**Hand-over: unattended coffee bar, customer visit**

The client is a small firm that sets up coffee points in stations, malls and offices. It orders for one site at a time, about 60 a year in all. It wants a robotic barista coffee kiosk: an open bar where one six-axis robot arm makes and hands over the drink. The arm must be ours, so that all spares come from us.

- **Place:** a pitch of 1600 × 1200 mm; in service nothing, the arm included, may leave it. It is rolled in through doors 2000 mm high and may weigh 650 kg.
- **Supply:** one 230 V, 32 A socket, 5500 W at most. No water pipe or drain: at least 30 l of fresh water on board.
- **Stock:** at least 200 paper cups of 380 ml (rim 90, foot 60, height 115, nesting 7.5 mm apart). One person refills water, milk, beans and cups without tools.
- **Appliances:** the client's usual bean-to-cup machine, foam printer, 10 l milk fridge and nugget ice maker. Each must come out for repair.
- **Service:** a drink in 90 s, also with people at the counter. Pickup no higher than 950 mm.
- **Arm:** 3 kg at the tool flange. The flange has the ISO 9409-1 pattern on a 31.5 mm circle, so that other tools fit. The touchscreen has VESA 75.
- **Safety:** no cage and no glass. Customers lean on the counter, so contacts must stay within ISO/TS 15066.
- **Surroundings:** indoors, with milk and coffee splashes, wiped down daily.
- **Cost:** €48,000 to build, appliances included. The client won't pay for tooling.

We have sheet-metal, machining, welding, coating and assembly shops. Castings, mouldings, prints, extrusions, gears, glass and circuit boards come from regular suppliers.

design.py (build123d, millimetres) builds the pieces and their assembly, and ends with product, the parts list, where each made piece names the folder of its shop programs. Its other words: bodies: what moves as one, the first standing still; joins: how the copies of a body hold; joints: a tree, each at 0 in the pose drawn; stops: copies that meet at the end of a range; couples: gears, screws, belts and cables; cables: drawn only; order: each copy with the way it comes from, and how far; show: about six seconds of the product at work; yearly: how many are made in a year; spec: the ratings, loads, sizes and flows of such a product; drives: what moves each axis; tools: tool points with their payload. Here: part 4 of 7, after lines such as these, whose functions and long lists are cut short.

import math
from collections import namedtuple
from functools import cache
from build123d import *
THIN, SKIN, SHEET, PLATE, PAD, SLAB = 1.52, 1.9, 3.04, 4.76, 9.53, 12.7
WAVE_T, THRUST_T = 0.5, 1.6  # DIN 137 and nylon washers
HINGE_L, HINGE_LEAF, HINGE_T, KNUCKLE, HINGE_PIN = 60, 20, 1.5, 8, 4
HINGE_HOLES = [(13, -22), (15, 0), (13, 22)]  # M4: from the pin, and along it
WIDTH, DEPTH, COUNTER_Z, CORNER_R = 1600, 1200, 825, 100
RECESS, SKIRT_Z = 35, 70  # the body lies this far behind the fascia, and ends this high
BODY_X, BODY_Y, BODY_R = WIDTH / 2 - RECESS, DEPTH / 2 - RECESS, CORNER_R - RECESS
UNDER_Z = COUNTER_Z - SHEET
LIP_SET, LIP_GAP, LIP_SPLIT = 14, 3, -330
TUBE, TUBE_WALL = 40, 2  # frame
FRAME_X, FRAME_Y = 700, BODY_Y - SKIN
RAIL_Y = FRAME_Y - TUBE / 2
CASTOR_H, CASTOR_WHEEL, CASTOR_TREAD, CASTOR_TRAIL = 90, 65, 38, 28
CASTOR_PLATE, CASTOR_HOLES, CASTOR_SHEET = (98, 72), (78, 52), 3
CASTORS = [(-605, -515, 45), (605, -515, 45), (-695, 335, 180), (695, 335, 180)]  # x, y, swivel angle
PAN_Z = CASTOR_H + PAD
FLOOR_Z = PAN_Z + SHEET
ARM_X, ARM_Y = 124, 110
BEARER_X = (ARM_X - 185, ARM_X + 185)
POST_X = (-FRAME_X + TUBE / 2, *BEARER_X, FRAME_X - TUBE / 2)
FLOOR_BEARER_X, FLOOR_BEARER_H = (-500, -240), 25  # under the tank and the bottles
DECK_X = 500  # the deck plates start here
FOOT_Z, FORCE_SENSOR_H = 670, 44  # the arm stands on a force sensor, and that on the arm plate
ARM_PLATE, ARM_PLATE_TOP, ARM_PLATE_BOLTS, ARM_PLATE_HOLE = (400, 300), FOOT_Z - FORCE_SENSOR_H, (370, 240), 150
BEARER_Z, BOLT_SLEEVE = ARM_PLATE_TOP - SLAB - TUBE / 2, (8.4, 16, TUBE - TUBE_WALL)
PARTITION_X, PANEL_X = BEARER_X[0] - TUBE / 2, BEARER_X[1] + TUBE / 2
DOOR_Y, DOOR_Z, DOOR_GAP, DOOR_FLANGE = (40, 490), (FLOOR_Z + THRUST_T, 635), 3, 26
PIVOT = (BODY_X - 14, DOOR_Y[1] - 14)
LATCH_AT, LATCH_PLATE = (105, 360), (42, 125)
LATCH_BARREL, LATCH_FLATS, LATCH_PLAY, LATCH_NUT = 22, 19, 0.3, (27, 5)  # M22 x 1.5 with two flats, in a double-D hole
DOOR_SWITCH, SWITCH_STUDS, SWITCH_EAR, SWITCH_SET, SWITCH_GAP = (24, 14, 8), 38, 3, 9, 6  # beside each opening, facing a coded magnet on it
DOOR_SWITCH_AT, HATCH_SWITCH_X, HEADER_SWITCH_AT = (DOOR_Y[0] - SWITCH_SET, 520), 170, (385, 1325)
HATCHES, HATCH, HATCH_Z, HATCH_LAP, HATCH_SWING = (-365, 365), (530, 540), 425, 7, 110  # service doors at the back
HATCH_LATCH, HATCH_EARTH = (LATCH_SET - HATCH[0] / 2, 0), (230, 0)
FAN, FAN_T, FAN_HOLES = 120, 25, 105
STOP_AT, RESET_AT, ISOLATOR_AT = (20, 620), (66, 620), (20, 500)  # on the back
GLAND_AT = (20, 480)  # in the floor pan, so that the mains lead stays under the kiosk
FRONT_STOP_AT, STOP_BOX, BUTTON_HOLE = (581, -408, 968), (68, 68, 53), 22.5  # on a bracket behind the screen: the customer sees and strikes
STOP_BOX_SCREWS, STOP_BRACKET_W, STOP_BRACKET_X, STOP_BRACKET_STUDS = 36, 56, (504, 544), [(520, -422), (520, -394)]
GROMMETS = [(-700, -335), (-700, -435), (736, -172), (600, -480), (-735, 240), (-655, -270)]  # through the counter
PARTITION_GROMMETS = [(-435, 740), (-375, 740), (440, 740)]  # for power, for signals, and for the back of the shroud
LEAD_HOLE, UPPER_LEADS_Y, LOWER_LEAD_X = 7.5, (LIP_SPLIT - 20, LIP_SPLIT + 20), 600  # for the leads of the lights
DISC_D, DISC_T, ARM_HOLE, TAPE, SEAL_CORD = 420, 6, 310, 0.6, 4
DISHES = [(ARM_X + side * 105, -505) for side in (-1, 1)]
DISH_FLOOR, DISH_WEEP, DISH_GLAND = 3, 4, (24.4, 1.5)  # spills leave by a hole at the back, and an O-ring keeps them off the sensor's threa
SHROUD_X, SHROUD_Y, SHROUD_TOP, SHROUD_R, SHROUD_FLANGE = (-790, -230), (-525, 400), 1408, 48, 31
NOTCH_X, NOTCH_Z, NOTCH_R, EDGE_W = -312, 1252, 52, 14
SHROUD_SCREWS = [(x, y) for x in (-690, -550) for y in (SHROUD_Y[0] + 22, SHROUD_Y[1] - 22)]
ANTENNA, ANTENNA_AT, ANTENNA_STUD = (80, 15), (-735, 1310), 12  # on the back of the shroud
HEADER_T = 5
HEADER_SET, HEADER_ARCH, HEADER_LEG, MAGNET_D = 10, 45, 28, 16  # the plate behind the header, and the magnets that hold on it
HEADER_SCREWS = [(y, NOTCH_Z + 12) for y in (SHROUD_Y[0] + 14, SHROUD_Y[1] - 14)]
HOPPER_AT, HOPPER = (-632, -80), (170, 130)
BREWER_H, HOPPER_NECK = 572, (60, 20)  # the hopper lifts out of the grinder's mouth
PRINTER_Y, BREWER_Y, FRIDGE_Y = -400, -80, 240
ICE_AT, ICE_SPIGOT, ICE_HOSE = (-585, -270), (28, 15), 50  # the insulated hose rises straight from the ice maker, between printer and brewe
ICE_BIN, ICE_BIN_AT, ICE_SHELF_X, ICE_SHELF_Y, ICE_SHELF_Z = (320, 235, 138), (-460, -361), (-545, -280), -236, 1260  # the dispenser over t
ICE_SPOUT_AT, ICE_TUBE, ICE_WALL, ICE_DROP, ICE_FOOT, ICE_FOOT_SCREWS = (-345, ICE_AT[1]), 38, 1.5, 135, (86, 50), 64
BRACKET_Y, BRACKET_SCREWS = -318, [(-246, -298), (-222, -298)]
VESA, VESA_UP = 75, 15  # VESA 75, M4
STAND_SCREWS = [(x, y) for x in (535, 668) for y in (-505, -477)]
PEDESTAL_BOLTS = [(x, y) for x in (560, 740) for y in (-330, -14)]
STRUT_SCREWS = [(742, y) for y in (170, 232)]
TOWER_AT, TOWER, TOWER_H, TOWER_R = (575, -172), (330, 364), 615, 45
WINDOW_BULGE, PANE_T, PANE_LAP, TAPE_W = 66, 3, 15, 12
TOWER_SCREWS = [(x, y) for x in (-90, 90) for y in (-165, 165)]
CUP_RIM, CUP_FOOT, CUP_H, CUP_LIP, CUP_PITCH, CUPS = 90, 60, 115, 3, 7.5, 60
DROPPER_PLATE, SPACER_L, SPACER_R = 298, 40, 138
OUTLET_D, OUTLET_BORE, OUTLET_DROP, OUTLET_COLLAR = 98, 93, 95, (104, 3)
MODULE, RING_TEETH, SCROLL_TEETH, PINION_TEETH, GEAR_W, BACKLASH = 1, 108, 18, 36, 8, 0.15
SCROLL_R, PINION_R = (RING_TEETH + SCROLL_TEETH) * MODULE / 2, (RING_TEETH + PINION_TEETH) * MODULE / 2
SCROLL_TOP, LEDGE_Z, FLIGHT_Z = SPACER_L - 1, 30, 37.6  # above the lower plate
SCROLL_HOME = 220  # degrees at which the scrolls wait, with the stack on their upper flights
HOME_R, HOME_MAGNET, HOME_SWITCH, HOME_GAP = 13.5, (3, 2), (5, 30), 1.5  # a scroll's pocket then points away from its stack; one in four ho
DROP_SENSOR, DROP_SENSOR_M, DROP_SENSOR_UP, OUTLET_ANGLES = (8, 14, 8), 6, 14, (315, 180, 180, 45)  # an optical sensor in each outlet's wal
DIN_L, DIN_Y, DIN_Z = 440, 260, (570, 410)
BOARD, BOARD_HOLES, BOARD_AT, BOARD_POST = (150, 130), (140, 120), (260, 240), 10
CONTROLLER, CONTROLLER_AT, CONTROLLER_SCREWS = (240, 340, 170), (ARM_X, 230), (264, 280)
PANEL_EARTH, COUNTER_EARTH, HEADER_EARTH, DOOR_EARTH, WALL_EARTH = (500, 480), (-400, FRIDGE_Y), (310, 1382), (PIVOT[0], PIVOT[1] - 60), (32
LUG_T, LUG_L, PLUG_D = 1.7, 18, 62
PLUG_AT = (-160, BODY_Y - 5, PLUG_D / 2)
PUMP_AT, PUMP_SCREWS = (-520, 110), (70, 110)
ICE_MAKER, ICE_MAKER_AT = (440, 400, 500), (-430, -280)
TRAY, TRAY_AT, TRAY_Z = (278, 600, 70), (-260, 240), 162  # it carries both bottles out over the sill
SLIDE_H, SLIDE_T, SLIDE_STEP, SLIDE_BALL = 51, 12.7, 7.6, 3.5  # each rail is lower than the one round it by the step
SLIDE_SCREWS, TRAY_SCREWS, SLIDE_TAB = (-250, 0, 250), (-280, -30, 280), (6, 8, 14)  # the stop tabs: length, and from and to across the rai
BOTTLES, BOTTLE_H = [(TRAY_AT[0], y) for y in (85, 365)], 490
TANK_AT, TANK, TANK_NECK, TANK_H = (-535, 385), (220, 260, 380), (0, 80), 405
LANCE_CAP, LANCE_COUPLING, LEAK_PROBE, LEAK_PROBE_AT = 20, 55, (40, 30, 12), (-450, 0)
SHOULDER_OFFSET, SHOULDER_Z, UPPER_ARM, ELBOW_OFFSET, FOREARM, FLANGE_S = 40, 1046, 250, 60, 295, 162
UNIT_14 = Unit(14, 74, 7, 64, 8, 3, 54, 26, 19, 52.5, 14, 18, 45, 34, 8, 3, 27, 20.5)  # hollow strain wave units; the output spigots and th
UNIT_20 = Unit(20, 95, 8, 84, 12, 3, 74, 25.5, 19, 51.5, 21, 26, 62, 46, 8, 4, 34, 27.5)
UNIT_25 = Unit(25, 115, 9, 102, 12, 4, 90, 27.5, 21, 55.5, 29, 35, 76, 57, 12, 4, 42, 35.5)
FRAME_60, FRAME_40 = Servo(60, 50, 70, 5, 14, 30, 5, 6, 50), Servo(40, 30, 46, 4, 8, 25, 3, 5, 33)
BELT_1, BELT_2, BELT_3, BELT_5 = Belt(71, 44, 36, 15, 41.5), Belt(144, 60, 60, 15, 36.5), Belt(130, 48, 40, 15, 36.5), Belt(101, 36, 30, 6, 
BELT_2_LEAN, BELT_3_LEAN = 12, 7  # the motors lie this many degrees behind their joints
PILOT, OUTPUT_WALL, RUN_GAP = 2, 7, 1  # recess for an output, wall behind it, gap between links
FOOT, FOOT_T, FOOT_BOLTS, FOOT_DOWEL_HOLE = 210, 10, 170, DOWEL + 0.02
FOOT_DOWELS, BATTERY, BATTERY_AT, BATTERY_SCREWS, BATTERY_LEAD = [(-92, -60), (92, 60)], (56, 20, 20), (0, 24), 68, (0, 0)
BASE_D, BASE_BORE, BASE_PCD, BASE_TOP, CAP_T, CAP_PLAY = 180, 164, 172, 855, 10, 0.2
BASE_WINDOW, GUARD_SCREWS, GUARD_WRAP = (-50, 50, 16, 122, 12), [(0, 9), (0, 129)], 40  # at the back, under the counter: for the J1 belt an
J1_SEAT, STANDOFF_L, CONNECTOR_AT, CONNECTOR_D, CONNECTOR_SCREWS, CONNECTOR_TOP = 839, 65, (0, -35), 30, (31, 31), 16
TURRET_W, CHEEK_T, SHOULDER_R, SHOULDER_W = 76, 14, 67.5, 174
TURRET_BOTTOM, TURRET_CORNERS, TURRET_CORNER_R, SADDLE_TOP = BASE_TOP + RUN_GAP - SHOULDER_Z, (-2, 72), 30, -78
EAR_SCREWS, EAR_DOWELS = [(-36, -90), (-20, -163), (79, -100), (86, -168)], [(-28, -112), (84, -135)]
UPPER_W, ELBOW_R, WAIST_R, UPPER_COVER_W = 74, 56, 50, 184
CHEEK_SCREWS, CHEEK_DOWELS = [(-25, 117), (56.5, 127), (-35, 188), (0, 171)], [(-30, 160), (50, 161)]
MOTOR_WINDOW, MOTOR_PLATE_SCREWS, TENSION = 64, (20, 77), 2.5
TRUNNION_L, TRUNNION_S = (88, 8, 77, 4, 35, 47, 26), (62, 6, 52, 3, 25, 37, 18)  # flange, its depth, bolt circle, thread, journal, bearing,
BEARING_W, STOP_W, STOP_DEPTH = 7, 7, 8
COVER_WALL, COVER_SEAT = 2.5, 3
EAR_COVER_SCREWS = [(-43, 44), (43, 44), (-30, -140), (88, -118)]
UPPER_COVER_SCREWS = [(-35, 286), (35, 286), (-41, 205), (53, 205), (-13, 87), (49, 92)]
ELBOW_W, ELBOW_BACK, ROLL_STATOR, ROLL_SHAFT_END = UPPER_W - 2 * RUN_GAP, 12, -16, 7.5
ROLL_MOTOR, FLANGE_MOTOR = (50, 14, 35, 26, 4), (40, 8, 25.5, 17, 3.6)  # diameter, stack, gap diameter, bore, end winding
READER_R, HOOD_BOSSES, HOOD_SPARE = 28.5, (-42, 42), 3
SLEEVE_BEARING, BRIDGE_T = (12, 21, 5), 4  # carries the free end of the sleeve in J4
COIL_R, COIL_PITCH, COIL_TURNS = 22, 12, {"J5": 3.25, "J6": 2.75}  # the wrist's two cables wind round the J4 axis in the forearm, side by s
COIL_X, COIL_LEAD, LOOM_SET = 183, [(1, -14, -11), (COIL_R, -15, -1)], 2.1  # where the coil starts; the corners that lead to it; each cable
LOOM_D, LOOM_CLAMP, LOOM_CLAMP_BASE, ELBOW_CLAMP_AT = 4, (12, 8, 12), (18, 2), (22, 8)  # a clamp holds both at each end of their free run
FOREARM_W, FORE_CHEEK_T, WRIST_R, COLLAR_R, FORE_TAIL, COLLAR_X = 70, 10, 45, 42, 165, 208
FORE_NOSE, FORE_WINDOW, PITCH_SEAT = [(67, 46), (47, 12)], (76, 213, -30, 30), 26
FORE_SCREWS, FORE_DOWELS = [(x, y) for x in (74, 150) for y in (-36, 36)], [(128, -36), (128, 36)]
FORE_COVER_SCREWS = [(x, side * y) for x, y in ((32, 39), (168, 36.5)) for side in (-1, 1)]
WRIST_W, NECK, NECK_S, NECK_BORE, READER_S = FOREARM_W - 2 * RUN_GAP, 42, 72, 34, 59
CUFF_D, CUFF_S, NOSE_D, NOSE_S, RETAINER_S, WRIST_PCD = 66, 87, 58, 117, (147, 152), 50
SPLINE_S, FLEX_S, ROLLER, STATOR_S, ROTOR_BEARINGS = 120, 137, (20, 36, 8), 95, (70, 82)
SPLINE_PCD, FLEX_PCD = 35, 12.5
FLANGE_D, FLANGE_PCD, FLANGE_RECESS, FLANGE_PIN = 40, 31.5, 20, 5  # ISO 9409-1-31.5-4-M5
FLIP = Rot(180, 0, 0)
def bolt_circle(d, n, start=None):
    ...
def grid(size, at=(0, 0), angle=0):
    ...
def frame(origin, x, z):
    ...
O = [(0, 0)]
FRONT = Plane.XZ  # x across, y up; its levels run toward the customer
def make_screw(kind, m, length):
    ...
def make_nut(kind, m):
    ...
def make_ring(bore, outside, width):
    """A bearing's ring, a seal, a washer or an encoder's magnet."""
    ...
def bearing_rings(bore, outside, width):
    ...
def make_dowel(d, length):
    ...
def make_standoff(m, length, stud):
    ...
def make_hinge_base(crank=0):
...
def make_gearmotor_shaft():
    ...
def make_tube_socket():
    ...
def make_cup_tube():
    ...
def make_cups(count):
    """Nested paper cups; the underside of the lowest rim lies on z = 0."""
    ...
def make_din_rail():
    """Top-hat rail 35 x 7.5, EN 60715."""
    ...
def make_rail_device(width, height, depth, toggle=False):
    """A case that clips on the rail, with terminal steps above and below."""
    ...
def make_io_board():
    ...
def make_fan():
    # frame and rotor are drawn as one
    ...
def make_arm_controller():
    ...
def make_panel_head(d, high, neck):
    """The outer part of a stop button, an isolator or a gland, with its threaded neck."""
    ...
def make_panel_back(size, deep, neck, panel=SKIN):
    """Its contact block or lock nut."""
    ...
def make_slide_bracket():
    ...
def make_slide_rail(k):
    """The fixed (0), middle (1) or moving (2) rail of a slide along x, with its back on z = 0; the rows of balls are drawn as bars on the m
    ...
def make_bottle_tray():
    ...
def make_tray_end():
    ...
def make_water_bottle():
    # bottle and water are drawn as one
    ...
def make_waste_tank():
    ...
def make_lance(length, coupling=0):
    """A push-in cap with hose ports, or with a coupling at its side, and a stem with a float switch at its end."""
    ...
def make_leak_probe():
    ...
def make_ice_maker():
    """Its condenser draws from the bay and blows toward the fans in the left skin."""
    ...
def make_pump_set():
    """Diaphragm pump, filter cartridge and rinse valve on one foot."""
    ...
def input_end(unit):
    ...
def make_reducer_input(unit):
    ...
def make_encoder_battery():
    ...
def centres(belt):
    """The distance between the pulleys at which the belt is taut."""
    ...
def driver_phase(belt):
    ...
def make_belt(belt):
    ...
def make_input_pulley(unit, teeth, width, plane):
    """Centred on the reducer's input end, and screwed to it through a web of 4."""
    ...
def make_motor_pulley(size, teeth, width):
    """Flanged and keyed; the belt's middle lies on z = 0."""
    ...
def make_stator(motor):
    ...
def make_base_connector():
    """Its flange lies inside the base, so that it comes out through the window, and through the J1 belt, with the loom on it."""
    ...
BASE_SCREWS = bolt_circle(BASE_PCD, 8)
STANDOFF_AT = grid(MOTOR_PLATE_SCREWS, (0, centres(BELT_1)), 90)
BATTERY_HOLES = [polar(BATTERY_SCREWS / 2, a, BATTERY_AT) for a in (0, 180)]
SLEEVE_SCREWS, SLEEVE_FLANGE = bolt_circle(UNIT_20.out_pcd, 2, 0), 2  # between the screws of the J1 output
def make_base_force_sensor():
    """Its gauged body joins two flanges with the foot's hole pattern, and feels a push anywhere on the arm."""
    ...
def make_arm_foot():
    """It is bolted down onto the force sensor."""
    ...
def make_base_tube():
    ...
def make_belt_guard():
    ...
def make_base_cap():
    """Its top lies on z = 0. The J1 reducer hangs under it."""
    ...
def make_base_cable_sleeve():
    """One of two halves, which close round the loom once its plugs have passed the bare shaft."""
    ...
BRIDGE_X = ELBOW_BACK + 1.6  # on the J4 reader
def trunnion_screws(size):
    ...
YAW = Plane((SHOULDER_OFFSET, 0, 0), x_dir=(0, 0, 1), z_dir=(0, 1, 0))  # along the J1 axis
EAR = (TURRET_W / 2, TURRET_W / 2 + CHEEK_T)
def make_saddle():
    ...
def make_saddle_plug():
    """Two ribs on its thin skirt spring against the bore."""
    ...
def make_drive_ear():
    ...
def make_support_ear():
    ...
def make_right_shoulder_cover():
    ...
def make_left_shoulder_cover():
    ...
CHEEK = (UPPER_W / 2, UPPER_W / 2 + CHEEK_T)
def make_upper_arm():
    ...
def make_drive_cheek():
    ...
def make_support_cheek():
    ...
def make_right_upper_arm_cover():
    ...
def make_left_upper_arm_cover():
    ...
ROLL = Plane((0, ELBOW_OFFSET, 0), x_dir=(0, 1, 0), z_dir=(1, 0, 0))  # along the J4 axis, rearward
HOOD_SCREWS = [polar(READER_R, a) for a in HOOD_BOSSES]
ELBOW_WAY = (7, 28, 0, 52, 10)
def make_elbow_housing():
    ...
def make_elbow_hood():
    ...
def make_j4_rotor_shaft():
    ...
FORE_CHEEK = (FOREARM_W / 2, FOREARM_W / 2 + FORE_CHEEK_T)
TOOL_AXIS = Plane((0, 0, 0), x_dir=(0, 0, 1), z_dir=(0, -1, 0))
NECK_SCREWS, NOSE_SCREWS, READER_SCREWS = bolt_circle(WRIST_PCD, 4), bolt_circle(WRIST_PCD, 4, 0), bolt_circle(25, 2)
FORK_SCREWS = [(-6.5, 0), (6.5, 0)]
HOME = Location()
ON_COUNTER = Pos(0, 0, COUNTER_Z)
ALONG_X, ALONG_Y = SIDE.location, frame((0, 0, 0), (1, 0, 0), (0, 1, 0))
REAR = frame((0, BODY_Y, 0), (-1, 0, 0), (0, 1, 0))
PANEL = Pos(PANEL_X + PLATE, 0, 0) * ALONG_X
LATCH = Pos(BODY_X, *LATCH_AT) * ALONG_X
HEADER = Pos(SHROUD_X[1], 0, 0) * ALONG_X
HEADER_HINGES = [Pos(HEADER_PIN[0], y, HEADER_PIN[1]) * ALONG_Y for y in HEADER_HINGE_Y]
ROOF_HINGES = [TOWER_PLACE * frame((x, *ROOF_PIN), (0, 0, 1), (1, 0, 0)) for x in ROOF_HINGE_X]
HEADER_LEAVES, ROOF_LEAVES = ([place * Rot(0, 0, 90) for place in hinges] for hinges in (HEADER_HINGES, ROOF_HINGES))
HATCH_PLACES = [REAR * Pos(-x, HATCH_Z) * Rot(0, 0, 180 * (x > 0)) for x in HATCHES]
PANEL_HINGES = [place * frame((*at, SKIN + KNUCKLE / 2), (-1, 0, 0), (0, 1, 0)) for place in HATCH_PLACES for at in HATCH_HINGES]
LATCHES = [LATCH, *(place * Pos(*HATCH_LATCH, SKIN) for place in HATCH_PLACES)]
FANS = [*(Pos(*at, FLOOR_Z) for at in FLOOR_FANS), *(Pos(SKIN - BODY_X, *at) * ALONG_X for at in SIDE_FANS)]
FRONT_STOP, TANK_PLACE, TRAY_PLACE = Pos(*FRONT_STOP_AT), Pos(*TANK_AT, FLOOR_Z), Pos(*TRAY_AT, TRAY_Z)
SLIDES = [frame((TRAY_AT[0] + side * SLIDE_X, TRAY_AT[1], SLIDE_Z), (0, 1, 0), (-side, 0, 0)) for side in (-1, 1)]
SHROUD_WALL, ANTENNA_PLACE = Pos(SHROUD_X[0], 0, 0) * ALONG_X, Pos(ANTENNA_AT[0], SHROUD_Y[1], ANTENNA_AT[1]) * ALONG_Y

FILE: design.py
# side door, service doors and header; each one's magnet lies toward +y
SWITCHES = [frame((BODY_X - SKIN, *DOOR_SWITCH_AT), (0, 0, 1), (-1, 0, 0)), *(frame((x, FRAME_Y, z), (-1, 0, 0), (0, -1, 0)) for x, z in HATCH_SWITCH_AT),
            HEADER * Pos(*HEADER_SWITCH_AT, -HEADER_SET) * Rot(0, 0, 90)]
SWITCH_MAGNETS = [place * Pos(0, DOOR_SWITCH[1] + SWITCH_GAP, z) for place, z in zip(SWITCHES, (0, -SKIN, -SKIN, HEADER_SET - DOOR_SWITCH[2]))]
LANCES = [*(Pos(*at, TRAY_Z + SKIN + BOTTLE_H) for at in BOTTLES), TANK_PLACE * Pos(*TANK_NECK, TANK_H)]
LEAD_PLACES = [*(Pos(BODY_X, y, UPPER_LEAD_Z) * ALONG_X for y in UPPER_LEADS_Y), Pos(LOWER_LEAD_X, -BODY_Y, LOWER_LEAD_Z) * FRONT.location]
PRINTER, BREWER, FRIDGE = Pos(-628, PRINTER_Y, COUNTER_Z), Pos(-770, BREWER_Y, COUNTER_Z), Pos(-705, FRIDGE_Y, COUNTER_Z)
SWIVELS = [Pos(x, y, CASTOR_H) * Rot(0, 0, a) for x, y, a in CASTORS]
WHEELS = [s * FRONT.location * Pos(*CASTOR_AXLE) for s in SWIVELS]
DROPPER = TOWER_PLACE * Pos(0, 0, PLATE)
DROPPER_TOP = DROPPER * Pos(0, 0, SPACER_L)
STACK_PLACES = [Pos(*at) * Rot(0, 0, a) for at, a in STACKS]
MOTOR_PLACES = [DROPPER * s * Pos(PINION_R, 0) for s in STACK_PLACES]
OUTLETS = [DROPPER * Pos(*at) * Rot(0, 0, a) for at, a in zip(STACK_AT, OUTLET_ANGLES)]
DROP_SENSORS = [place * Pos(OUTLET_D / 2, 0, DROP_SENSOR_Z) * ALONG_X for place in OUTLETS]
SCROLL_PLACES = [DROPPER * s * Rot(0, 0, 45 + b) * Pos(SCROLL_R, 0) * Rot(0, 0, 180 - SCROLL_HOME) for s in STACK_PLACES for b in range(0, 360, 90)]
PINION_PHASE = Rot(0, 0, 180 / PINION_TEETH)
RAIL_Z = (FLOOR_Z + TUBE / 2, UNDER_Z - TUBE / 2)
BRACKET_Z = DOOR_Z[1] + DOOR_GAP
DEVICES = {"Terminal block": (0, [425], (50, 60, 45)), "Residual current device": (0, [375], (36, 82, 70, True)), "Circuit breaker": (0, [340, 321, 302, 283, 264], (18, 82, 70, True)),
           "Contactor": (0, [225, 178], (45, 78, 86)), "Safety relay": (0, [130], (23, 100, 112)),
           **{f"Fuse terminal {amps} A": (1, along, (8, 72, 56)) for amps, along in ((1, [445]), (2, [454, 463]), (3, [472]))},
           "Power supply": (1, [400], (63, 125, 113)), "Ordering computer": (1, [250], (160, 110, 62)), "Mobile router": (1, [110], (45, 100, 84))}  # rail, places along it, case

BASE = Pos(ARM_X, ARM_Y, 0)
PLATE_PLACE, FOOT_PLACE, CAP = (BASE * Pos(0, 0, z) for z in (ARM_PLATE_TOP, FOOT_Z, BASE_TOP))
SHOULDER = Pos(ARM_X, ARM_Y - SHOULDER_OFFSET, SHOULDER_Z) * ALONG_X
ELBOW = SHOULDER * Pos(0, UPPER_ARM)
WRIST = ELBOW * Pos(-FOREARM, ELBOW_OFFSET)
ROLL_PLACE, TOOL = ELBOW * ROLL.location, WRIST * TOOL_AXIS.location
SPLINE = TOOL * Pos(0, 0, SPLINE_S)
REDUCERS = {"J1": (UNIT_20, BASE * Pos(0, 0, J1_SEAT)), "J2": (UNIT_25, SHOULDER * Pos(0, 0, -EAR[0])), "J3": (UNIT_20, ELBOW * Pos(0, 0, -CHEEK[0])),
            "J4": (UNIT_14, ROLL_PLACE * Pos(0, 0, -ELBOW_R) * FLIP), "J5": (UNIT_14, WRIST * Pos(0, 0, PITCH_SEAT) * FLIP)}
BELTS = {"J1": (BELT_1, 90, FRAME_60), "J2": (BELT_2, BELT_2_LEAN - 90, FRAME_60), "J3": (BELT_3, BELT_3_LEAN - 90, FRAME_60), "J5": (BELT_5, 0, FRAME_40)}
INPUTS = {j: place * Rot(0, 0, BELTS[j][1] if j in BELTS else 0) for j, (_, place) in REDUCERS.items()}
SERVO_FACE = {"J1": BASE_TOP - CAP_T - PILOT - STANDOFF_L - SHEET - J1_SEAT, "J2": -CHEEK_T, "J3": -CHEEK_T, "J5": PITCH_SEAT - FORE_CHEEK[0]}
SERVOS = {j: INPUTS[j] * Pos(centres(b), 0, SERVO_FACE[j]) * (HOME if j == "J1" else FLIP) for j, (b, _, _) in BELTS.items()}
MOTORS = {j: place * Rot(0, 0, -90 * (j == "J1")) for j, place in SERVOS.items()}
MOTOR_PLUGS = {j: MOTORS[j] * Pos(size.side / 2, 0, -size.socket) * ALONG_X for j, (_, _, size) in BELTS.items()}
COIL, PIGTAIL_X = WRIST * frame((COIL_X, 0, 0), (0, 0, 1), (-1, 0, 0)), 141
LOOM_CLAMPS = [ELBOW * frame((ELBOW_WAY[1], *ELBOW_CLAMP_AT), (0, 0, 1), (-1, 0, 0)),
               WRIST * frame((COIL_X - COIL_PITCH * sum(COIL_TURNS.values()) / 2, FORE_WINDOW[3], -LOOM_CLAMP[1] / 2), (1, 0, 0), (0, -1, 0))]
COUPLERS = {"J4": ELBOW * Pos(ELBOW_WAY[0], 28, 21) * ALONG_X, "J5": WRIST * frame((PIGTAIL_X, FORE_WINDOW[2], 2), (0, 0, 1), (0, 1, 0)),
            "J6": WRIST * FLIP * Pos(50, 0, FORE_CHEEK[1]) * Rot(0, 0, 180)}  # the harness comes in at -x
BRIDGE, BASE_SLEEVE = ROLL_PLACE * Pos(0, 0, BRIDGE_X), REDUCERS["J1"][1] * Pos(0, 0, UNIT_20.out + OUTPUT_WALL)
SHAFTS = {j: SERVOS[j] * Rot(0, 0, driver_phase(b) * (1 if j == "J1" else -1)) for j, (b, _, _) in BELTS.items()}
PULLEYS = {j: SHAFTS[j] * Pos(0, 0, abs(b.plane + SERVO_FACE[j])) for j, (b, _, _) in BELTS.items()}
TRUNNIONS = {"J2": SHOULDER * Pos(0, 0, CHEEK[0]), "J3": ELBOW * Pos(0, 0, ELBOW_W / 2), "J5": WRIST * FLIP * Pos(0, 0, WRIST_W / 2)}
FORKS = {"J2": (SHOULDER, EAR, EAR_SCREWS, EAR_DOWELS, EAR_COVER_SCREWS, 5), "J3": (SHOULDER, CHEEK, CHEEK_SCREWS, CHEEK_DOWELS, UPPER_COVER_SCREWS, 5),
         "J5": (WRIST * FLIP, FORE_CHEEK, FORE_SCREWS, FORE_DOWELS, FORE_COVER_SCREWS, 4)}  # the support side lies toward +z


def on_rear(at):
    return REAR * Pos(-at[0], at[1])


def heads(place, points, z, way=1):
    """Screws whose heads bear at that level, from above (1) or below (-1)."""
    return [place * Pos(x, y, z) * (HOME if way > 0 else FLIP) for x, y in points]


def on_leaves(hinges, side, level, way=1):
    """Screws in the fixed (-1) or the moving (1) leaves of hinges, at a level above the leaf's back."""
    return [q for place in hinges for q in heads(place * ALONG_Y, [(side * a, b) for a, b in HINGE_HOLES], level - KNUCKLE / 2, way)]


def on_fans(fans, level, way=1):
    return [q for place in fans for q in heads(place, grid((FAN_HOLES, FAN_HOLES)), level, way)]


CAP_SCREW, BUTTON, GRUB, STUD, HEADED_STUD, LOCK_NUT, CLINCH = "ISO4762", "ISO7380", "ISO4026", "STUD", "HEADED", "ISO10511", "CLINCH"
# earth points, masked when coating: the copy, the face that the lug lies on (its wire leaves along x), and the sheet's thickness
EARTHS = [("Electrical panel-1", PANEL * Pos(*PANEL_EARTH) * Rot(0, 0, 90), PLATE), ("Counter-1", Pos(*COUNTER_EARTH, UNDER_Z) * FLIP, SHEET),
          ("Header plate-1", HEADER * Pos(*HEADER_EARTH, -HEADER_SET - SKIN) * FLIP * Rot(0, 0, 90), SKIN), ("Door-1", Pos(*DOOR_EARTH, DOOR_Z[1] - SKIN) * Rot(0, 180, 0), SKIN),
          *[(f"Service panel-{k}", place * Pos(*HATCH_EARTH) * FLIP * Rot(0, 0, 90 + 180 * k), SKIN) for k, place in enumerate(HATCH_PLACES, 1)],
          ("Shroud wall-1", SHROUD_WALL * Pos(*WALL_EARTH, SKIN) * Rot(0, 0, -90), SKIN)]
# kind, thread, length and places; each screw of the arm that has no lock nut is set with medium thread lock
SCREWS = {
    "castors": (CAP_SCREW, 8, 12, heads(HOME, [q for c in CASTORS for q in grid(CASTOR_HOLES, c)], CASTOR_H - CASTOR_SHEET, -1)),
    "arm plate": (CAP_SCREW, 8, 50, heads(BASE, grid(ARM_PLATE_BOLTS), BEARER_Z - TUBE / 2, -1)),
    "pan studs": (STUD, 5, 15, heads(HOME, PAN_STUDS, PAN_Z)),
    "slide brackets": (LOCK_NUT, 5, 0, heads(HOME, TRAY_STUDS, FLOOR_Z + SHEET)),
    **{f"slide {k}": (BUTTON, 4, 6, heads(place, [(x, 0) for x in SLIDE_SCREWS], THIN)) for k, place in enumerate(SLIDES, 1)},
    **{f"tray side {k}": (BUTTON, 4, 8, heads(place, [(x, 0) for x in TRAY_SCREWS], SLIDE_T + SKIN)) for k, place in enumerate(SLIDES, 1)},
    **{f"switch {k} studs": (STUD, 4, 10, heads(place, switch_studs(), -SKIN)) for k, place in enumerate(SWITCHES, 1)},
    **{f"switch {k}": (LOCK_NUT, 4, 0, heads(place, switch_studs(), SWITCH_EAR)) for k, place in enumerate(SWITCHES, 1)},
    "controller": (LOCK_NUT, 5, 0, heads(HOME, grid(CONTROLLER_SCREWS, CONTROLLER_AT), FLOOR_Z + 3)),
    "pump": (LOCK_NUT, 5, 0, heads(HOME, grid(PUMP_SCREWS, PUMP_AT), FLOOR_Z + 3)),
    "rails": (BUTTON, 4, 6, heads(PANEL, DIN_SCREWS, 1)),
    "floor fans": (BUTTON, 4, 35, on_fans(FANS[:2], -SHEET, -1)),
    "floor fan nuts": (LOCK_NUT, 4, 0, on_fans(FANS[:2], FAN_T)),
    "side fans": (BUTTON, 4, 35, on_fans(FANS[2:], -SKIN, -1)),
    "side fan nuts": (LOCK_NUT, 4, 0, on_fans(FANS[2:], FAN_T)),
    **{f"{copy} stud": (STUD, 5, 15, heads(place, O, -t)) for copy, place, t in EARTHS},
    **{f"{copy} nut": (LOCK_NUT, 5, 0, heads(place, O, LUG_T + WAVE_T)) for copy, place, _ in EARTHS},
    "pivots": (LOCK_NUT, 6, 0, heads(HOME, [PIVOT], PAN_Z, -1) + heads(HOME, [PIVOT], BRACKET_Z + SHEET)),
    "board": (CAP_SCREW, 3, 8, heads(PANEL, grid(BOARD_HOLES, BOARD_AT), BOARD_POST + 1.6)),
    "hatch nuts": (CLINCH, 4, 0, on_leaves(PANEL_HINGES, -1, -2 * SKIN, -1)),
    "service panels": (BUTTON, 4, 8, on_leaves(PANEL_HINGES, -1, HINGE_T)),
    **{f"panel {k} nuts": (CLINCH, 4, 0, on_leaves(PANEL_HINGES[2 * k - 2:2 * k], 1, -SKIN, -1)) for k in (1, 2)},
    **{f"panel {k} hinges": (BUTTON, 4, 6, on_leaves(PANEL_HINGES[2 * k - 2:2 * k], 1, HINGE_T)) for k in (1, 2)},
    **{f"latch {k}": (BUTTON, 4, 8, heads(place, O, -15, -1)) for k, place in enumerate(LATCHES, 1)},
    "shroud nuts": (CLINCH, 6, 0, heads(HOME, SHROUD_SCREWS, UNDER_Z - PLATE, -1)),
    "shroud": (CAP_SCREW, 6, 16, heads(ON_COUNTER, SHROUD_SCREWS, SKIN)),
    "shroud wall": (BUTTON, 4, 8, heads(SHROUD_WALL, WALL_SCREWS, 0, -1)),
    "pedestal": (CAP_SCREW, 6, 16, heads(HOME, PEDESTAL_BOLTS, UNDER_Z - PLATE, -1)),
    "strut studs": (HEADED_STUD, 5, 20, heads(ON_COUNTER, STRUT_SCREWS, SHEET, -1)),
    "strut": (LOCK_NUT, 5, 0, heads(HOME, STRUT_SCREWS, UNDER_Z - PLATE, -1)),
    "stand studs": (HEADED_STUD, 5, 20, heads(ON_COUNTER, STAND_SCREWS, SHEET, -1)),
    "stand": (LOCK_NUT, 5, 0, heads(HOME, STAND_SCREWS, UNDER_Z - PLATE, -1)),
    "stop bracket studs": (HEADED_STUD, 5, 20, heads(ON_COUNTER, STOP_BRACKET_STUDS, SHEET, -1)),
    "stop bracket": (LOCK_NUT, 5, 0, heads(HOME, STOP_BRACKET_STUDS, UNDER_Z - PLATE, -1)),
    "stop box": (BUTTON, 4, 10, heads(FRONT_STOP, STOP_BOX_HOLES, -SHEET, -1)),
    "ice spout": (CAP_SCREW, 4, 12, heads(HOME, ICE_SCREWS, ICE_SHELF_Z - SHEET, -1)),

    "ice dispenser": (CAP_SCREW, 4, 12, heads(HOME, ICE_BIN_SCREWS, ICE_SHELF_Z, -1)),
    "bracket studs": (STUD, 5, 15, heads(ON_COUNTER, BRACKET_SCREWS, SHEET, -1)),
    "printer bracket": (LOCK_NUT, 5, 0, heads(HOME, BRACKET_SCREWS, UNDER_Z, -1)),
    "dishes": (CAP_SCREW, 4, 12, heads(HOME, DISH_HOLES, UNDER_Z, -1)),
    "header": (BUTTON, 4, 10, heads(HEADER, HEADER_SCREWS, HEADER_T + WAVE_T)),
    "shroud studs": (STUD, 4, 10, on_leaves(HEADER_HINGES, -1, -SKIN)),
    "shroud hinges": (LOCK_NUT, 4, 0, on_leaves(HEADER_HINGES, -1, HINGE_T)),
    "header hinges": (BUTTON, 4, 16, on_leaves(HEADER_LEAVES, 1, -HEADER_T, -1)),
    "header nuts": (LOCK_NUT, 4, 0, on_leaves(HEADER_LEAVES, 1, HINGE_T)),
    **{f"shell {k} studs": (STUD, 4, 10, on_leaves([place], -1, -SKIN)) for k, place in enumerate(ROOF_HINGES, 1)},
    "tower hinges": (LOCK_NUT, 4, 0, on_leaves(ROOF_HINGES, -1, HINGE_T)),
    "roof studs": (STUD, 4, 10, on_leaves(ROOF_LEAVES, 1, -SKIN)),
    "roof hinges": (LOCK_NUT, 4, 0, on_leaves(ROOF_LEAVES, 1, HINGE_T)),
    "screen": (BUTTON, 4, 8, heads(SCREEN_PLACE, grid((VESA, VESA), (0, VESA_UP)), -SHEET, -1)),
    "tower": (BUTTON, 4, 8, heads(TOWER_PLACE, TOWER_SCREWS, SHEET)),
    "gearmotors": (BUTTON, 3, 8, heads(DROPPER, GEARMOTOR_HOLES, 0)),
    "pinions": (GRUB, 3, 5, [place * PINION_PHASE * Pos(6.5, 0, OUTLET_COLLAR[1] + PINION_SCREW_Z) * ALONG_X for place in MOTOR_PLACES]),
    "outlets": (GRUB, 3, 5, [place * Pos(OUTLET_BORE / 2 + 5, 0, -PLATE / 2) * ALONG_X for place in OUTLETS]),
    "sockets": (CAP_SCREW, 3, 12, heads(DROPPER_TOP, SOCKET_HOLES, 0, -1)),
    "dropper top": (CAP_SCREW, 4, 12, heads(DROPPER_TOP, SPACER_AT, PLATE)),
    "force sensor": (CAP_SCREW, 10, 30, heads(PLATE_PLACE, grid((FOOT_BOLTS, FOOT_BOLTS)), -SLAB, -1)),
    "foot": (CAP_SCREW, 10, 30, heads(FOOT_PLACE, grid((FOOT_BOLTS, FOOT_BOLTS)), FOOT_T + PILOT)),
    "battery": (CAP_SCREW, 3, 8, heads(FOOT_PLACE, BATTERY_HOLES, -3, -1)),
    "base tube": (CAP_SCREW, 4, 12, heads(FOOT_PLACE, BASE_SCREWS, 5, -1)),
    "guard": (BUTTON, 4, 8, [FOOT_PLACE * Pos(x, BASE_D / 2 + THIN, FOOT_T + z) * ALONG_Y for x, z in GUARD_SCREWS]),
    "connector": (CAP_SCREW, 3, 16, heads(FOOT_PLACE, grid(CONNECTOR_SCREWS, CONNECTOR_AT), 0, -1)),
    "base sleeve": (CAP_SCREW, 3, 8, heads(BASE_SLEEVE, SLEEVE_SCREWS, SLEEVE_FLANGE)),
    "base cap": (CAP_SCREW, 4, 12, heads(CAP, BASE_SCREWS, -5)),
    "J4 rotor": (CAP_SCREW, 3, 35, heads(ROLL_PLACE, bolt_circle(UNIT_14.in_pcd, 6), ROLL_SHAFT_END)),
    "J4 reader": (CAP_SCREW, 3, 12, heads(BRIDGE, bolt_circle(2 * READER_R, 2), BRIDGE_T)),
    "hood": (CAP_SCREW, 3, 8, heads(ROLL_PLACE, HOOD_SCREWS, ELBOW_BACK + COVER_SEAT)),
    "J6 reader": (CAP_SCREW, 2.5, 6, heads(TOOL, READER_SCREWS, READER_S + 1.6)),
    "neck": (CAP_SCREW, 3, 40, heads(TOOL, NECK_SCREWS, NECK_S + 33)),
    "nose": (CAP_SCREW, 3, 40, heads(TOOL, NOSE_SCREWS, RETAINER_S[1] - 3)),
    "circular spline": (CAP_SCREW, 2.5, 10, heads(SPLINE, bolt_circle(SPLINE_PCD, 6), -5, -1)),
    "flexspline": (CAP_SCREW, 2, 12, heads(TOOL, bolt_circle(FLEX_PCD, 6), FLEX_S - 2, -1)),
    "wave generator": (GRUB, 3, 5, heads(SPLINE * FRONT.location, [(0, -6.6)], 7.5)),
    "fork": (CAP_SCREW, 4, 12, heads(TOOL, FORK_SCREWS, FLANGE_S + 4.5, -1)),
    "adapter": (CAP_SCREW, 5, 10, heads(TOOL, bolt_circle(FLANGE_PCD, 4), FLANGE_S + 3)),
}
for j, (unit, place) in REDUCERS.items():
    SCREWS[f"{j} flange"] = CAP_SCREW, unit.m, 12 if unit is UNIT_14 else 16, heads(place, bolt_circle(unit.pcd, unit.screws), *((0, -1) if j == "J1" else (unit.flange,)))
    SCREWS[f"{j} output"] = CAP_SCREW, unit.out_m, 12, heads(place, bolt_circle(unit.out_pcd, unit.out_n), unit.out + OUTPUT_WALL)
for j, (_, _, size) in BELTS.items():
    SCREWS[f"{j} pulley"] = CAP_SCREW, 3, 8, heads(INPUTS[j], bolt_circle(REDUCERS[j][0].in_pcd, 6), input_end(REDUCERS[j][0]) - 4, -1)
    SCREWS[f"{j} motor"] = CAP_SCREW, size.m, 16 if size is FRAME_60 else 20, heads(SERVOS[j], bolt_circle(size.pcd, 4), -size.flange, -1)
    SCREWS[f"{j} motor nuts"] = LOCK_NUT, size.m, 0, heads(SERVOS[j], bolt_circle(size.pcd, 4), SHEET if size is FRAME_60 else FORE_CHEEK_T)
    SCREWS[f"{j} hub"] = GRUB, 3, 5, heads(PULLEYS[j] * FRONT.location, [(0, -BELTS[j][0].width / 2 - 4.7)], size.shaft / 2 + 5)
    if size is FRAME_60:
        SCREWS[f"{j} plate"] = CAP_SCREW, 4, 10, heads(SERVOS[j], grid(MOTOR_PLATE_SCREWS), *((0, -1) if j == "J1" else (SHEET,)))
for j, (place, cheek, screws, _, cover, m) in FORKS.items():
    size = TRUNNION_S if j == "J5" else TRUNNION_L
    SCREWS[f"{j} trunnion"] = CAP_SCREW, size[3], 4 * size[3] - 4, heads(TRUNNIONS[j], trunnion_screws(size), -size[3] - 0.2)
    for side, name in ((-1, "drive"), (1, "support")):
        SCREWS[f"{j} {name} side"] = CAP_SCREW, m, 4 * m - 4, heads(place, screws, side * (cheek[1] - m - 1), side)
        SCREWS[f"{j} {name} cover"] = CAP_SCREW, 3, 8, heads(place, cover, side * (cheek[1] + COVER_SEAT), side)


def all_screws(*size):
    return [place * (make_screw(*size) if size[2] else make_nut(*size[:2])) for row in SCREWS.values() if row[:3] == size for place in row[3]]


def reducer_parts(make, unit):
    return [(INPUTS[j] if make is make_reducer_input else place) * make(unit) for j, (u, place) in REDUCERS.items() if u is unit]


def devices(name):
    rail, along, case = DEVICES[name]
    return [PANEL * Pos(y, DIN_Z[rail]) * make_rail_device(*case) for y in along]


def belt_of(j):
    return INPUTS[j] * Pos(0, 0, -BELTS[j][0].plane) * make_belt(BELTS[j][0])


def input_pulley(j):
    belt = BELTS[j][0]
    return INPUTS[j] * make_input_pulley(REDUCERS[j][0], belt.driven, belt.width, belt.plane)


def motor_pulley(j):
    belt, _, size = BELTS[j]
    return PULLEYS[j] * make_motor_pulley(size, belt.driver, belt.width)


if __name__ == "__main__":
    support_rings, wrist_rings = (bearing_rings(*size[4:6], BEARING_W) for size in (TRUNNION_L, TRUNNION_S))
    rotor_rings, sleeve_rings = bearing_rings(8, 16, 5), bearing_rings(*SLEEVE_BEARING)
    assembly = Compound(children=[
        Pos(0, 0, PAN_Z) * make_floor_pan(),  # Floor pan-1
        *[Pos(0, side * RAIL_Y, z) * ALONG_X * make_long_rail() for z in RAIL_Z for side in (-1, 1)],  # Long rail
        *[Pos(x, 0, z) * ALONG_Y * make_cross_rail() for z, row in zip(RAIL_Z, (POST_X, (TUBE / 2 - DECK_X, BEARER_X[0], DECK_X - TUBE / 2))) for x in row],  # Cross rail
        *[Pos(x, 0, PAN_Z - FLOOR_BEARER_H / 2) * ALONG_Y * make_floor_bearer() for x in FLOOR_BEARER_X],  # Floor bearer
        *[Pos(x, side * RAIL_Y, sum(RAIL_Z) / 2) * make_post() for side in (-1, 1) for x in POST_X],  # Post
        *[Pos(x, 0, BEARER_Z) * ALONG_Y * make_arm_bearer() for x in BEARER_X],  # Arm bearer
        *[Pos(x, y, CASTOR_H) * make_castor_pad() for x, y, _ in CASTORS],  # Castor pad
        *[Pos(x, y, CASTOR_H) * make_castor_plate() for x, y, _ in CASTORS],  # Castor plate
        *[place * make_castor_fork() for place in SWIVELS],  # Castor fork
        *[place * make_castor_wheel() for place in WHEELS],  # Castor wheel
        Pos(0, 0, UNDER_Z - PLATE) * make_left_deck_plate(),  # Left deck plate-1
        Pos(0, 0, UNDER_Z - PLATE) * make_right_deck_plate(),  # Right deck plate-1
        PLATE_PLACE * make_arm_plate(),  # Arm plate-1
        *[BASE * Pos(*at, BEARER_Z - TUBE / 2) * make_ring(*BOLT_SLEEVE) for at in grid(ARM_PLATE_BOLTS)],  # Bolt sleeve
        Pos(PARTITION_X, 0, 0) * ALONG_X * make_partition(),  # Partition-1
        Pos(PANEL_X, 0, 0) * ALONG_X * make_electrical_panel(),  # Electrical panel-1
        HOME * make_front_skin(),  # Front skin-1
        HOME * make_rear_skin(),  # Rear skin-1
        HOME * make_upper_fascia(),  # Upper fascia-1
        HOME * make_rear_fascia(),  # Rear fascia-1
        HOME * make_lower_fascia(),  # Lower fascia-1
        HOME * make_upper_lip(),  # Upper lip-1
        HOME * make_side_lip(),  # Side lip-1
        HOME * make_lower_lip(),  # Lower lip-1
        HOME * upper_run(light_on(UPPER_LIP), RECESS - LIP_GAP),  # Upper light strip-1
        HOME * side_run(light_on(SIDE_LIP), RECESS - LIP_GAP),  # Side light strip-1
        HOME * lower_run(light_on(LOWER_LIP), RECESS - SKIN - LIP_GAP, BODY_X - 25),  # Lower light strip-1
        ON_COUNTER * make_counter(),  # Counter-1
        HOME * make_door(),  # Door-1
        Pos(*PIVOT, BRACKET_Z) * make_pivot_bracket(),  # Pivot bracket-1
        Pos(BODY_X - DOOR_FLANGE, LATCH_AT[0], FLOOR_Z) * make_door_stop(),  # Door stop-1
        *[Pos(*PIVOT, FLOOR_Z) * make_pivot_screw(), Pos(*PIVOT, BRACKET_Z) * FLIP * make_pivot_screw()],  # Pivot screw
        Pos(*PIVOT, FLOOR_Z) * make_ring(8.4, 16, THRUST_T),  # Pivot washer-1
        *[place * make_latch_body() for place in LATCHES],  # Latch body
        *[place * make_latch_knob() for place in LATCHES],  # Latch knob
        *[place * make_panel_back(*LATCH_NUT, LATCH_BARREL) for place in LATCHES],  # Latch nut
        *[place * make_door_switch() for place in SWITCHES],  # Door switch
        *[place * make_door_magnet() for place in SWITCH_MAGNETS],  # Door magnet
        LATCH * make_latch_cam(SKIN),  # Latch cam-1
        *[place * make_latch_cam(2 * SKIN) for place in LATCHES[1:]],  # Panel latch cam
        *[place * make_service_panel() for place in HATCH_PLACES],  # Service panel
        *[place * make_hinge_base(SKIN) for place in PANEL_HINGES],  # Panel hinge base
        *[place * make_hinge_leaf(HATCH_SWING) for place in PANEL_HINGES],  # Panel hinge leaf
        *[ON_COUNTER * Pos(*at) * make_grommet(SHEET) for at in GROMMETS],  # Counter grommet
        ON_COUNTER * Pos(*ICE_AT) * make_grommet(SHEET, ICE_HOSE + 6),  # Ice hose grommet-1
        *[Pos(PARTITION_X, *at) * ALONG_X * make_grommet(THIN) for at in PARTITION_GROMMETS],  # Partition grommet
        *[place * make_lead_grommet(SKIN) for place in LEAD_PLACES],  # Skin grommet
        *[Pos(*at, THROAT_Z[1] + SKIN) * make_lead_grommet(SKIN) for at in THROAT_LEADS],  # Skin grommet
        *[place * make_lead_grommet(PLATE) for place in (DROPPER, DROPPER_TOP * Pos(0, 0, PLATE))],  # Dropper grommet
        *[place * make_earth_lug() for _, place, _ in EARTHS],  # Earth lug
        *[place * Pos(0, 0, LUG_T) * make_ring(5.3, 10, WAVE_T) for _, place, _ in EARTHS],  # Spring washer
        *[place * make_ring(4.3, 9, WAVE_T) for place in heads(HEADER, HEADER_SCREWS, HEADER_T)],  # Header spring washer
        Pos(*PLUG_AT) * Rot(0, -90, 0) * make_mains_plug(),  # Mains plug-1
        BASE * ON_COUNTER * make_ring(DISC_D - 44, DISC_D - 4, TAPE),  # Disc tape-1
        BASE * Pos(0, 0, COUNTER_Z + TAPE) * make_lit_disc(),  # Lit disc-1
        BASE * Pos(0, 0, COUNTER_Z + TAPE) * make_seal_collar(),  # Seal collar-1
        BASE * Pos(0, 0, COUNTER_Z + TAPE + DISC_T / 2) * make_o_ring(BASE_D, SEAL_CORD),  # Base seal-1
        BASE * Pos(0, 0, COUNTER_Z + TAPE - 8) * make_ring(230, 260, 8),  # Disc light-1
        *[ON_COUNTER * Pos(*at) * make_pickup_dish() for at in DISHES],  # Pickup dish
        *[ON_COUNTER * Pos(*at, DISH_GLAND[1] / 2) * make_o_ring(20, 2) for at in DISHES],  # Dish seal
        *[ON_COUNTER * Pos(*at) * make_cup_sensor() for at in DISHES],  # Cup sensor

        HOME * make_shroud(),  # Shroud-1
        *[Pos(0, y, 0) * make_shroud_edge() for y in (SHROUD_Y[0] + SKIN, SHROUD_Y[1] - SKIN - EDGE_W)],  # Shroud edge
        SHROUD_WALL * make_shroud_wall(),  # Shroud wall-1
        *[SHROUD_WALL * Pos(*at, SKIN) * Rot(0, 0, a) * make_wall_tab() for at, a in WALL_TABS],  # Wall tab
        ANTENNA_PLACE * make_antenna(),  # Antenna-1
        ANTENNA_PLACE * make_panel_back(17, 5, ANTENNA_STUD),  # Antenna nut-1
        HEADER * Pos(0, 0, -HEADER_SET) * make_header_plate(),  # Header plate-1
        HEADER * make_header(),  # Header-1
        *[place * make_pot_magnet() for place in heads(HEADER, HEADER_SCREWS, 0)],  # Header magnet
        *[place * make_hinge_base() for place in HEADER_HINGES],  # Header hinge base
        *[place * make_hinge_leaf() for place in HEADER_LEAVES],  # Header hinge leaf
        HOME * make_ice_shelf(),  # Ice shelf-1
        Pos(*ICE_BIN_AT, ICE_SHELF_Z + SKIN) * make_ice_dispenser(),  # Ice dispenser-1
        Pos(*ICE_SPOUT_AT, ICE_SHELF_Z - ICE_DROP) * make_ice_spout(),  # Ice spout-1
        Pos(*ICE_SPOUT_AT, ICE_SHELF_Z - SHEET) * make_ice_spout_foot(),  # Ice spout foot-1
        Pos(*HOPPER_AT, SHROUD_TOP) * make_hopper_tape(),  # Hopper tape-1
        Pos(*HOPPER_AT, SHROUD_TOP + TAPE) * make_hopper_surround(),  # Hopper surround-1
        HOME * make_printer_bracket(),  # Printer bracket-1
        PRINTER * make_printer_body(),  # Foam printer-1
        PRINTER * make_printer_front(),  # Foam printer front-1
        PRINTER * make_printer_display(),  # Foam printer display-1
        BREWER * make_brewer_body(),  # Espresso machine-1
        BREWER * make_brewer_head(),  # Espresso machine head-1
        BREWER * make_brewer_display(),  # Espresso machine display-1
        BREWER * make_brewer_tray(),  # Drip tray-1
        ON_COUNTER * Pos(*HOPPER_AT, BREWER_H) * make_bean_hopper(),  # Bean hopper-1
        FRIDGE * make_fridge_body(),  # Milk fridge-1
        FRIDGE * make_fridge_door(),  # Milk fridge door-1
        FRIDGE * make_fridge_window(),  # Milk fridge window-1
        FRIDGE * make_fridge_gasket(),  # Milk fridge gasket-1
        FRIDGE * Pos(358, -5, 84) * make_milk_carton(),  # Milk container-1
        HOME * make_screen_stand(),  # Screen stand-1
        SCREEN_PLACE * make_screen_case(),  # Touchscreen case-1
        SCREEN_PLACE * make_screen_panel(),  # Touchscreen panel-1
        SCREEN_PLACE * make_screen_gasket(),  # Touchscreen gasket-1

        HOME * make_pedestal_wall(),  # Pedestal wall-1
        HOME * make_pedestal_throat(),  # Pedestal throat-1
        TOWER_PLACE * make_pedestal_deck(),  # Pedestal deck-1
        ON_COUNTER * make_pedestal_foot(),  # Pedestal foot-1
        HOME * make_pedestal_strut(),  # Pedestal strut-1
        TOWER_PLACE * make_left_tower_shell(),  # Left tower shell-1
        TOWER_PLACE * make_right_tower_shell(),  # Right tower shell-1
        TOWER_PLACE * make_tower_window(),  # Tower window-1
        *[TOWER_PLACE * Pos(0, 0, z) * make_window_tape() for z in (PANE_Z[0], PANE_Z[1] - TAPE_W)],  # Window tape
        TOWER_PLACE * Pos(0, 0, TOWER_H) * make_tower_roof(),  # Tower roof-1
        TOWER_PLACE * Pos(0, 0, TOWER_H - SKIN - 10) * make_ring(30, 280, 10),  # Tower light-1
        *[place * make_hinge_base() for place in ROOF_HINGES],  # Roof hinge base
        *[place * make_hinge_leaf() for place in ROOF_LEAVES],  # Roof hinge leaf
        *[TOWER_PLACE * Rot(0, 0, a) * make_tower_foot() for a in (0, 180)],  # Tower foot
        TOWER_PLACE * make_dropper_base(),  # Dropper base-1
        DROPPER_TOP * make_dropper_top(),  # Dropper top-1

        *[DROPPER * Pos(*at) * make_standoff(4, SPACER_L, 10) for at in SPACER_AT],  # Dropper spacer
        *[place * make_cup_outlet() for place in OUTLETS],  # Cup outlet
        *[place * make_drop_sensor() for place in DROP_SENSORS],  # Drop sensor
        *[DROPPER * Pos(*at) * make_home_switch() for at in HOME_AT],  # Home sensor
        *[place * Pos(*HOME_POCKET, HOME_Z) * make_dowel(*HOME_MAGNET) for place in SCROLL_PLACES[::4]],  # Home magnet
        *[DROPPER * s * Pos(0, 0, OUTLET_COLLAR[1]) * make_ring_gear() for s in STACK_PLACES],  # Ring gear
        *[place * make_scroll() for place in SCROLL_PLACES],  # Scroll
        *[place * Pos(0, 0, -PLATE) * make_gearmotor() for place in MOTOR_PLACES],  # Dropper gearmotor
        *[place * Pos(0, 0, -PLATE) * PINION_PHASE * make_gearmotor_shaft() for place in MOTOR_PLACES],  # Dropper gearmotor shaft
        *[place * Pos(0, 0, OUTLET_COLLAR[1]) * PINION_PHASE * make_dropper_pinion() for place in MOTOR_PLACES],  # Dropper pinion
        *[DROPPER_TOP * s * Pos(0, 0, PLATE) * make_tube_socket() for s in STACK_PLACES],  # Tube socket
        *[DROPPER_TOP * s * Pos(0, 0, PLATE + 2) * make_cup_tube() for s in STACK_PLACES],  # Cup tube
        *[DROPPER * s * Pos(0, 0, FLIGHT_Z) * make_cups(CUPS) for s in STACK_PLACES],  # Cup stack

        *[PANEL * Pos(DIN_Y, z) * make_din_rail() for z in DIN_Z],  # DIN rail
        *devices("Terminal block"),  # Terminal block
        *devices("Residual current device"),  # Residual current device
        *devices("Circuit breaker"),  # Circuit breaker
        *devices("Contactor"),  # Contactor
        *devices("Safety relay"),  # Safety relay
        *devices("Fuse terminal 1 A"),  # Fuse terminal 1 A
        *devices("Fuse terminal 2 A"),  # Fuse terminal 2 A
        *devices("Fuse terminal 3 A"),  # Fuse terminal 3 A
        *devices("Power supply"),  # Power supply
        *devices("Ordering computer"),  # Ordering computer
        *devices("Mobile router"),  # Mobile router
        *[PANEL * Pos(*at) * make_standoff(3, BOARD_POST, 6) for at in grid(BOARD_HOLES, BOARD_AT)],  # Board standoff
        PANEL * Pos(*BOARD_AT, BOARD_POST) * make_io_board(),  # IO board-1
        *[place * make_fan() for place in FANS],  # Fan
        Pos(*CONTROLLER_AT, FLOOR_Z) * make_arm_controller(),  # Arm controller-1
        on_rear(STOP_AT) * make_panel_head(40, 32, 22),  # Stop button-1
        on_rear(STOP_AT) * make_panel_back(40, 46, 22),  # Stop button contacts-1
        FRONT_STOP * Pos(0, 0, STOP_BOX[2]) * make_panel_head(40, 32, 22),  # Front stop button-1
        FRONT_STOP * make_stop_box(),  # Front stop box-1
        HOME * make_stop_bracket(),  # Stop bracket-1
        on_rear(RESET_AT) * make_panel_head(26, 14, 22),  # Reset button-1
        on_rear(RESET_AT) * make_panel_back(30, 46, 22),  # Reset button contacts-1
        on_rear(ISOLATOR_AT) * make_panel_head(50, 30, 22),  # Isolator handle-1
        on_rear(ISOLATOR_AT) * make_panel_back(54, 62, 22),  # Isolator switch-1
        Pos(*GLAND_AT, PAN_Z) * FLIP * make_panel_head(30, 28, 25),  # Cable gland-1
        Pos(*GLAND_AT, PAN_Z) * FLIP * make_panel_back(32, 6, 25, SHEET),  # Cable gland nut-1
        *[Pos(*TRAY_AT) * Rot(0, 0, a) * Pos(-SLIDE_X, 0) * make_slide_bracket() for a in (0, 180)],  # Slide bracket
        *[place * make_slide_rail(0) for place in SLIDES],  # Slide cabinet rail
        *[place * make_slide_rail(1) for place in SLIDES],  # Slide middle rail
        *[place * make_slide_rail(2) for place in SLIDES],  # Slide drawer rail
        TRAY_PLACE * make_bottle_tray(),  # Bottle tray-1
        *[TRAY_PLACE * Pos(0, side * (TRAY[1] / 2 - 5)) * FRONT.location * make_tray_end() for side in (-1, 1)],  # Tray end
        *[Pos(*at, TRAY_Z + SKIN) * make_water_bottle() for at in BOTTLES],  # Water bottle
        *[place * make_lance(BOTTLE_H - 10, LANCE_COUPLING) for place in LANCES[:2]],  # Suction lance
        TANK_PLACE * make_waste_tank(),  # Waste tank-1
        LANCES[2] * make_lance(110),  # Tank level switch-1
        Pos(*LEAK_PROBE_AT, FLOOR_Z) * make_leak_probe(),  # Leak sensor-1
        Pos(*ICE_MAKER_AT, FLOOR_Z) * make_ice_maker(),  # Ice maker-1
        Pos(*PUMP_AT, FLOOR_Z) * make_pump_set(),  # Pump set-1

        PLATE_PLACE * make_base_force_sensor(),  # Base force sensor-1
        FOOT_PLACE * make_arm_foot(),  # Arm foot-1
        FOOT_PLACE * Pos(*CONNECTOR_AT) * make_base_connector(),  # Base connector-1
        FOOT_PLACE * Pos(*BATTERY_AT) * make_encoder_battery(),  # Encoder battery-1
        FOOT_PLACE * Pos(0, 0, FOOT_T) * make_base_tube(),  # Base tube-1
        FOOT_PLACE * Pos(0, 0, FOOT_T) * make_belt_guard(),  # Belt guard-1
        CAP * make_base_cap(),  # Base cap-1
        *[CAP * Pos(*at, -CAP_T - PILOT) * FLIP * make_standoff(4, STANDOFF_L, 6) for at in STANDOFF_AT],  # Motor standoff
        *[BASE_SLEEVE * Rot(0, 0, a) * make_base_cable_sleeve() for a in (0, 180)],  # Base cable sleeve
        SHOULDER * make_saddle(),  # Saddle-1
        SHOULDER * YAW.location * Pos(0, 0, SADDLE_TOP) * make_saddle_plug(),  # Saddle plug-1
        SHOULDER * make_drive_ear(),  # Drive ear-1
        SHOULDER * make_support_ear(),  # Support ear-1
        SHOULDER * make_left_shoulder_cover(),  # Left shoulder cover-1
        SHOULDER * make_right_shoulder_cover(),  # Right shoulder cover-1
        SHOULDER * make_upper_arm(),  # Upper arm-1
        SHOULDER * make_drive_cheek(),  # Drive cheek-1
        SHOULDER * make_support_cheek(),  # Support cheek-1
        SHOULDER * make_left_upper_arm_cover(),  # Left upper arm cover-1
        SHOULDER * make_right_upper_arm_cover(),  # Right upper arm cover-1
        ELBOW * make_elbow_housing(),  # Elbow housing-1
        ELBOW * make_elbow_hood(),  # Elbow hood-1
        ROLL_PLACE * make_j4_rotor_shaft(),  # J4 rotor shaft-1
        ROLL_PLACE * Pos(0, 0, ROLL_STATOR) * make_stator(ROLL_MOTOR),  # J4 stator-1
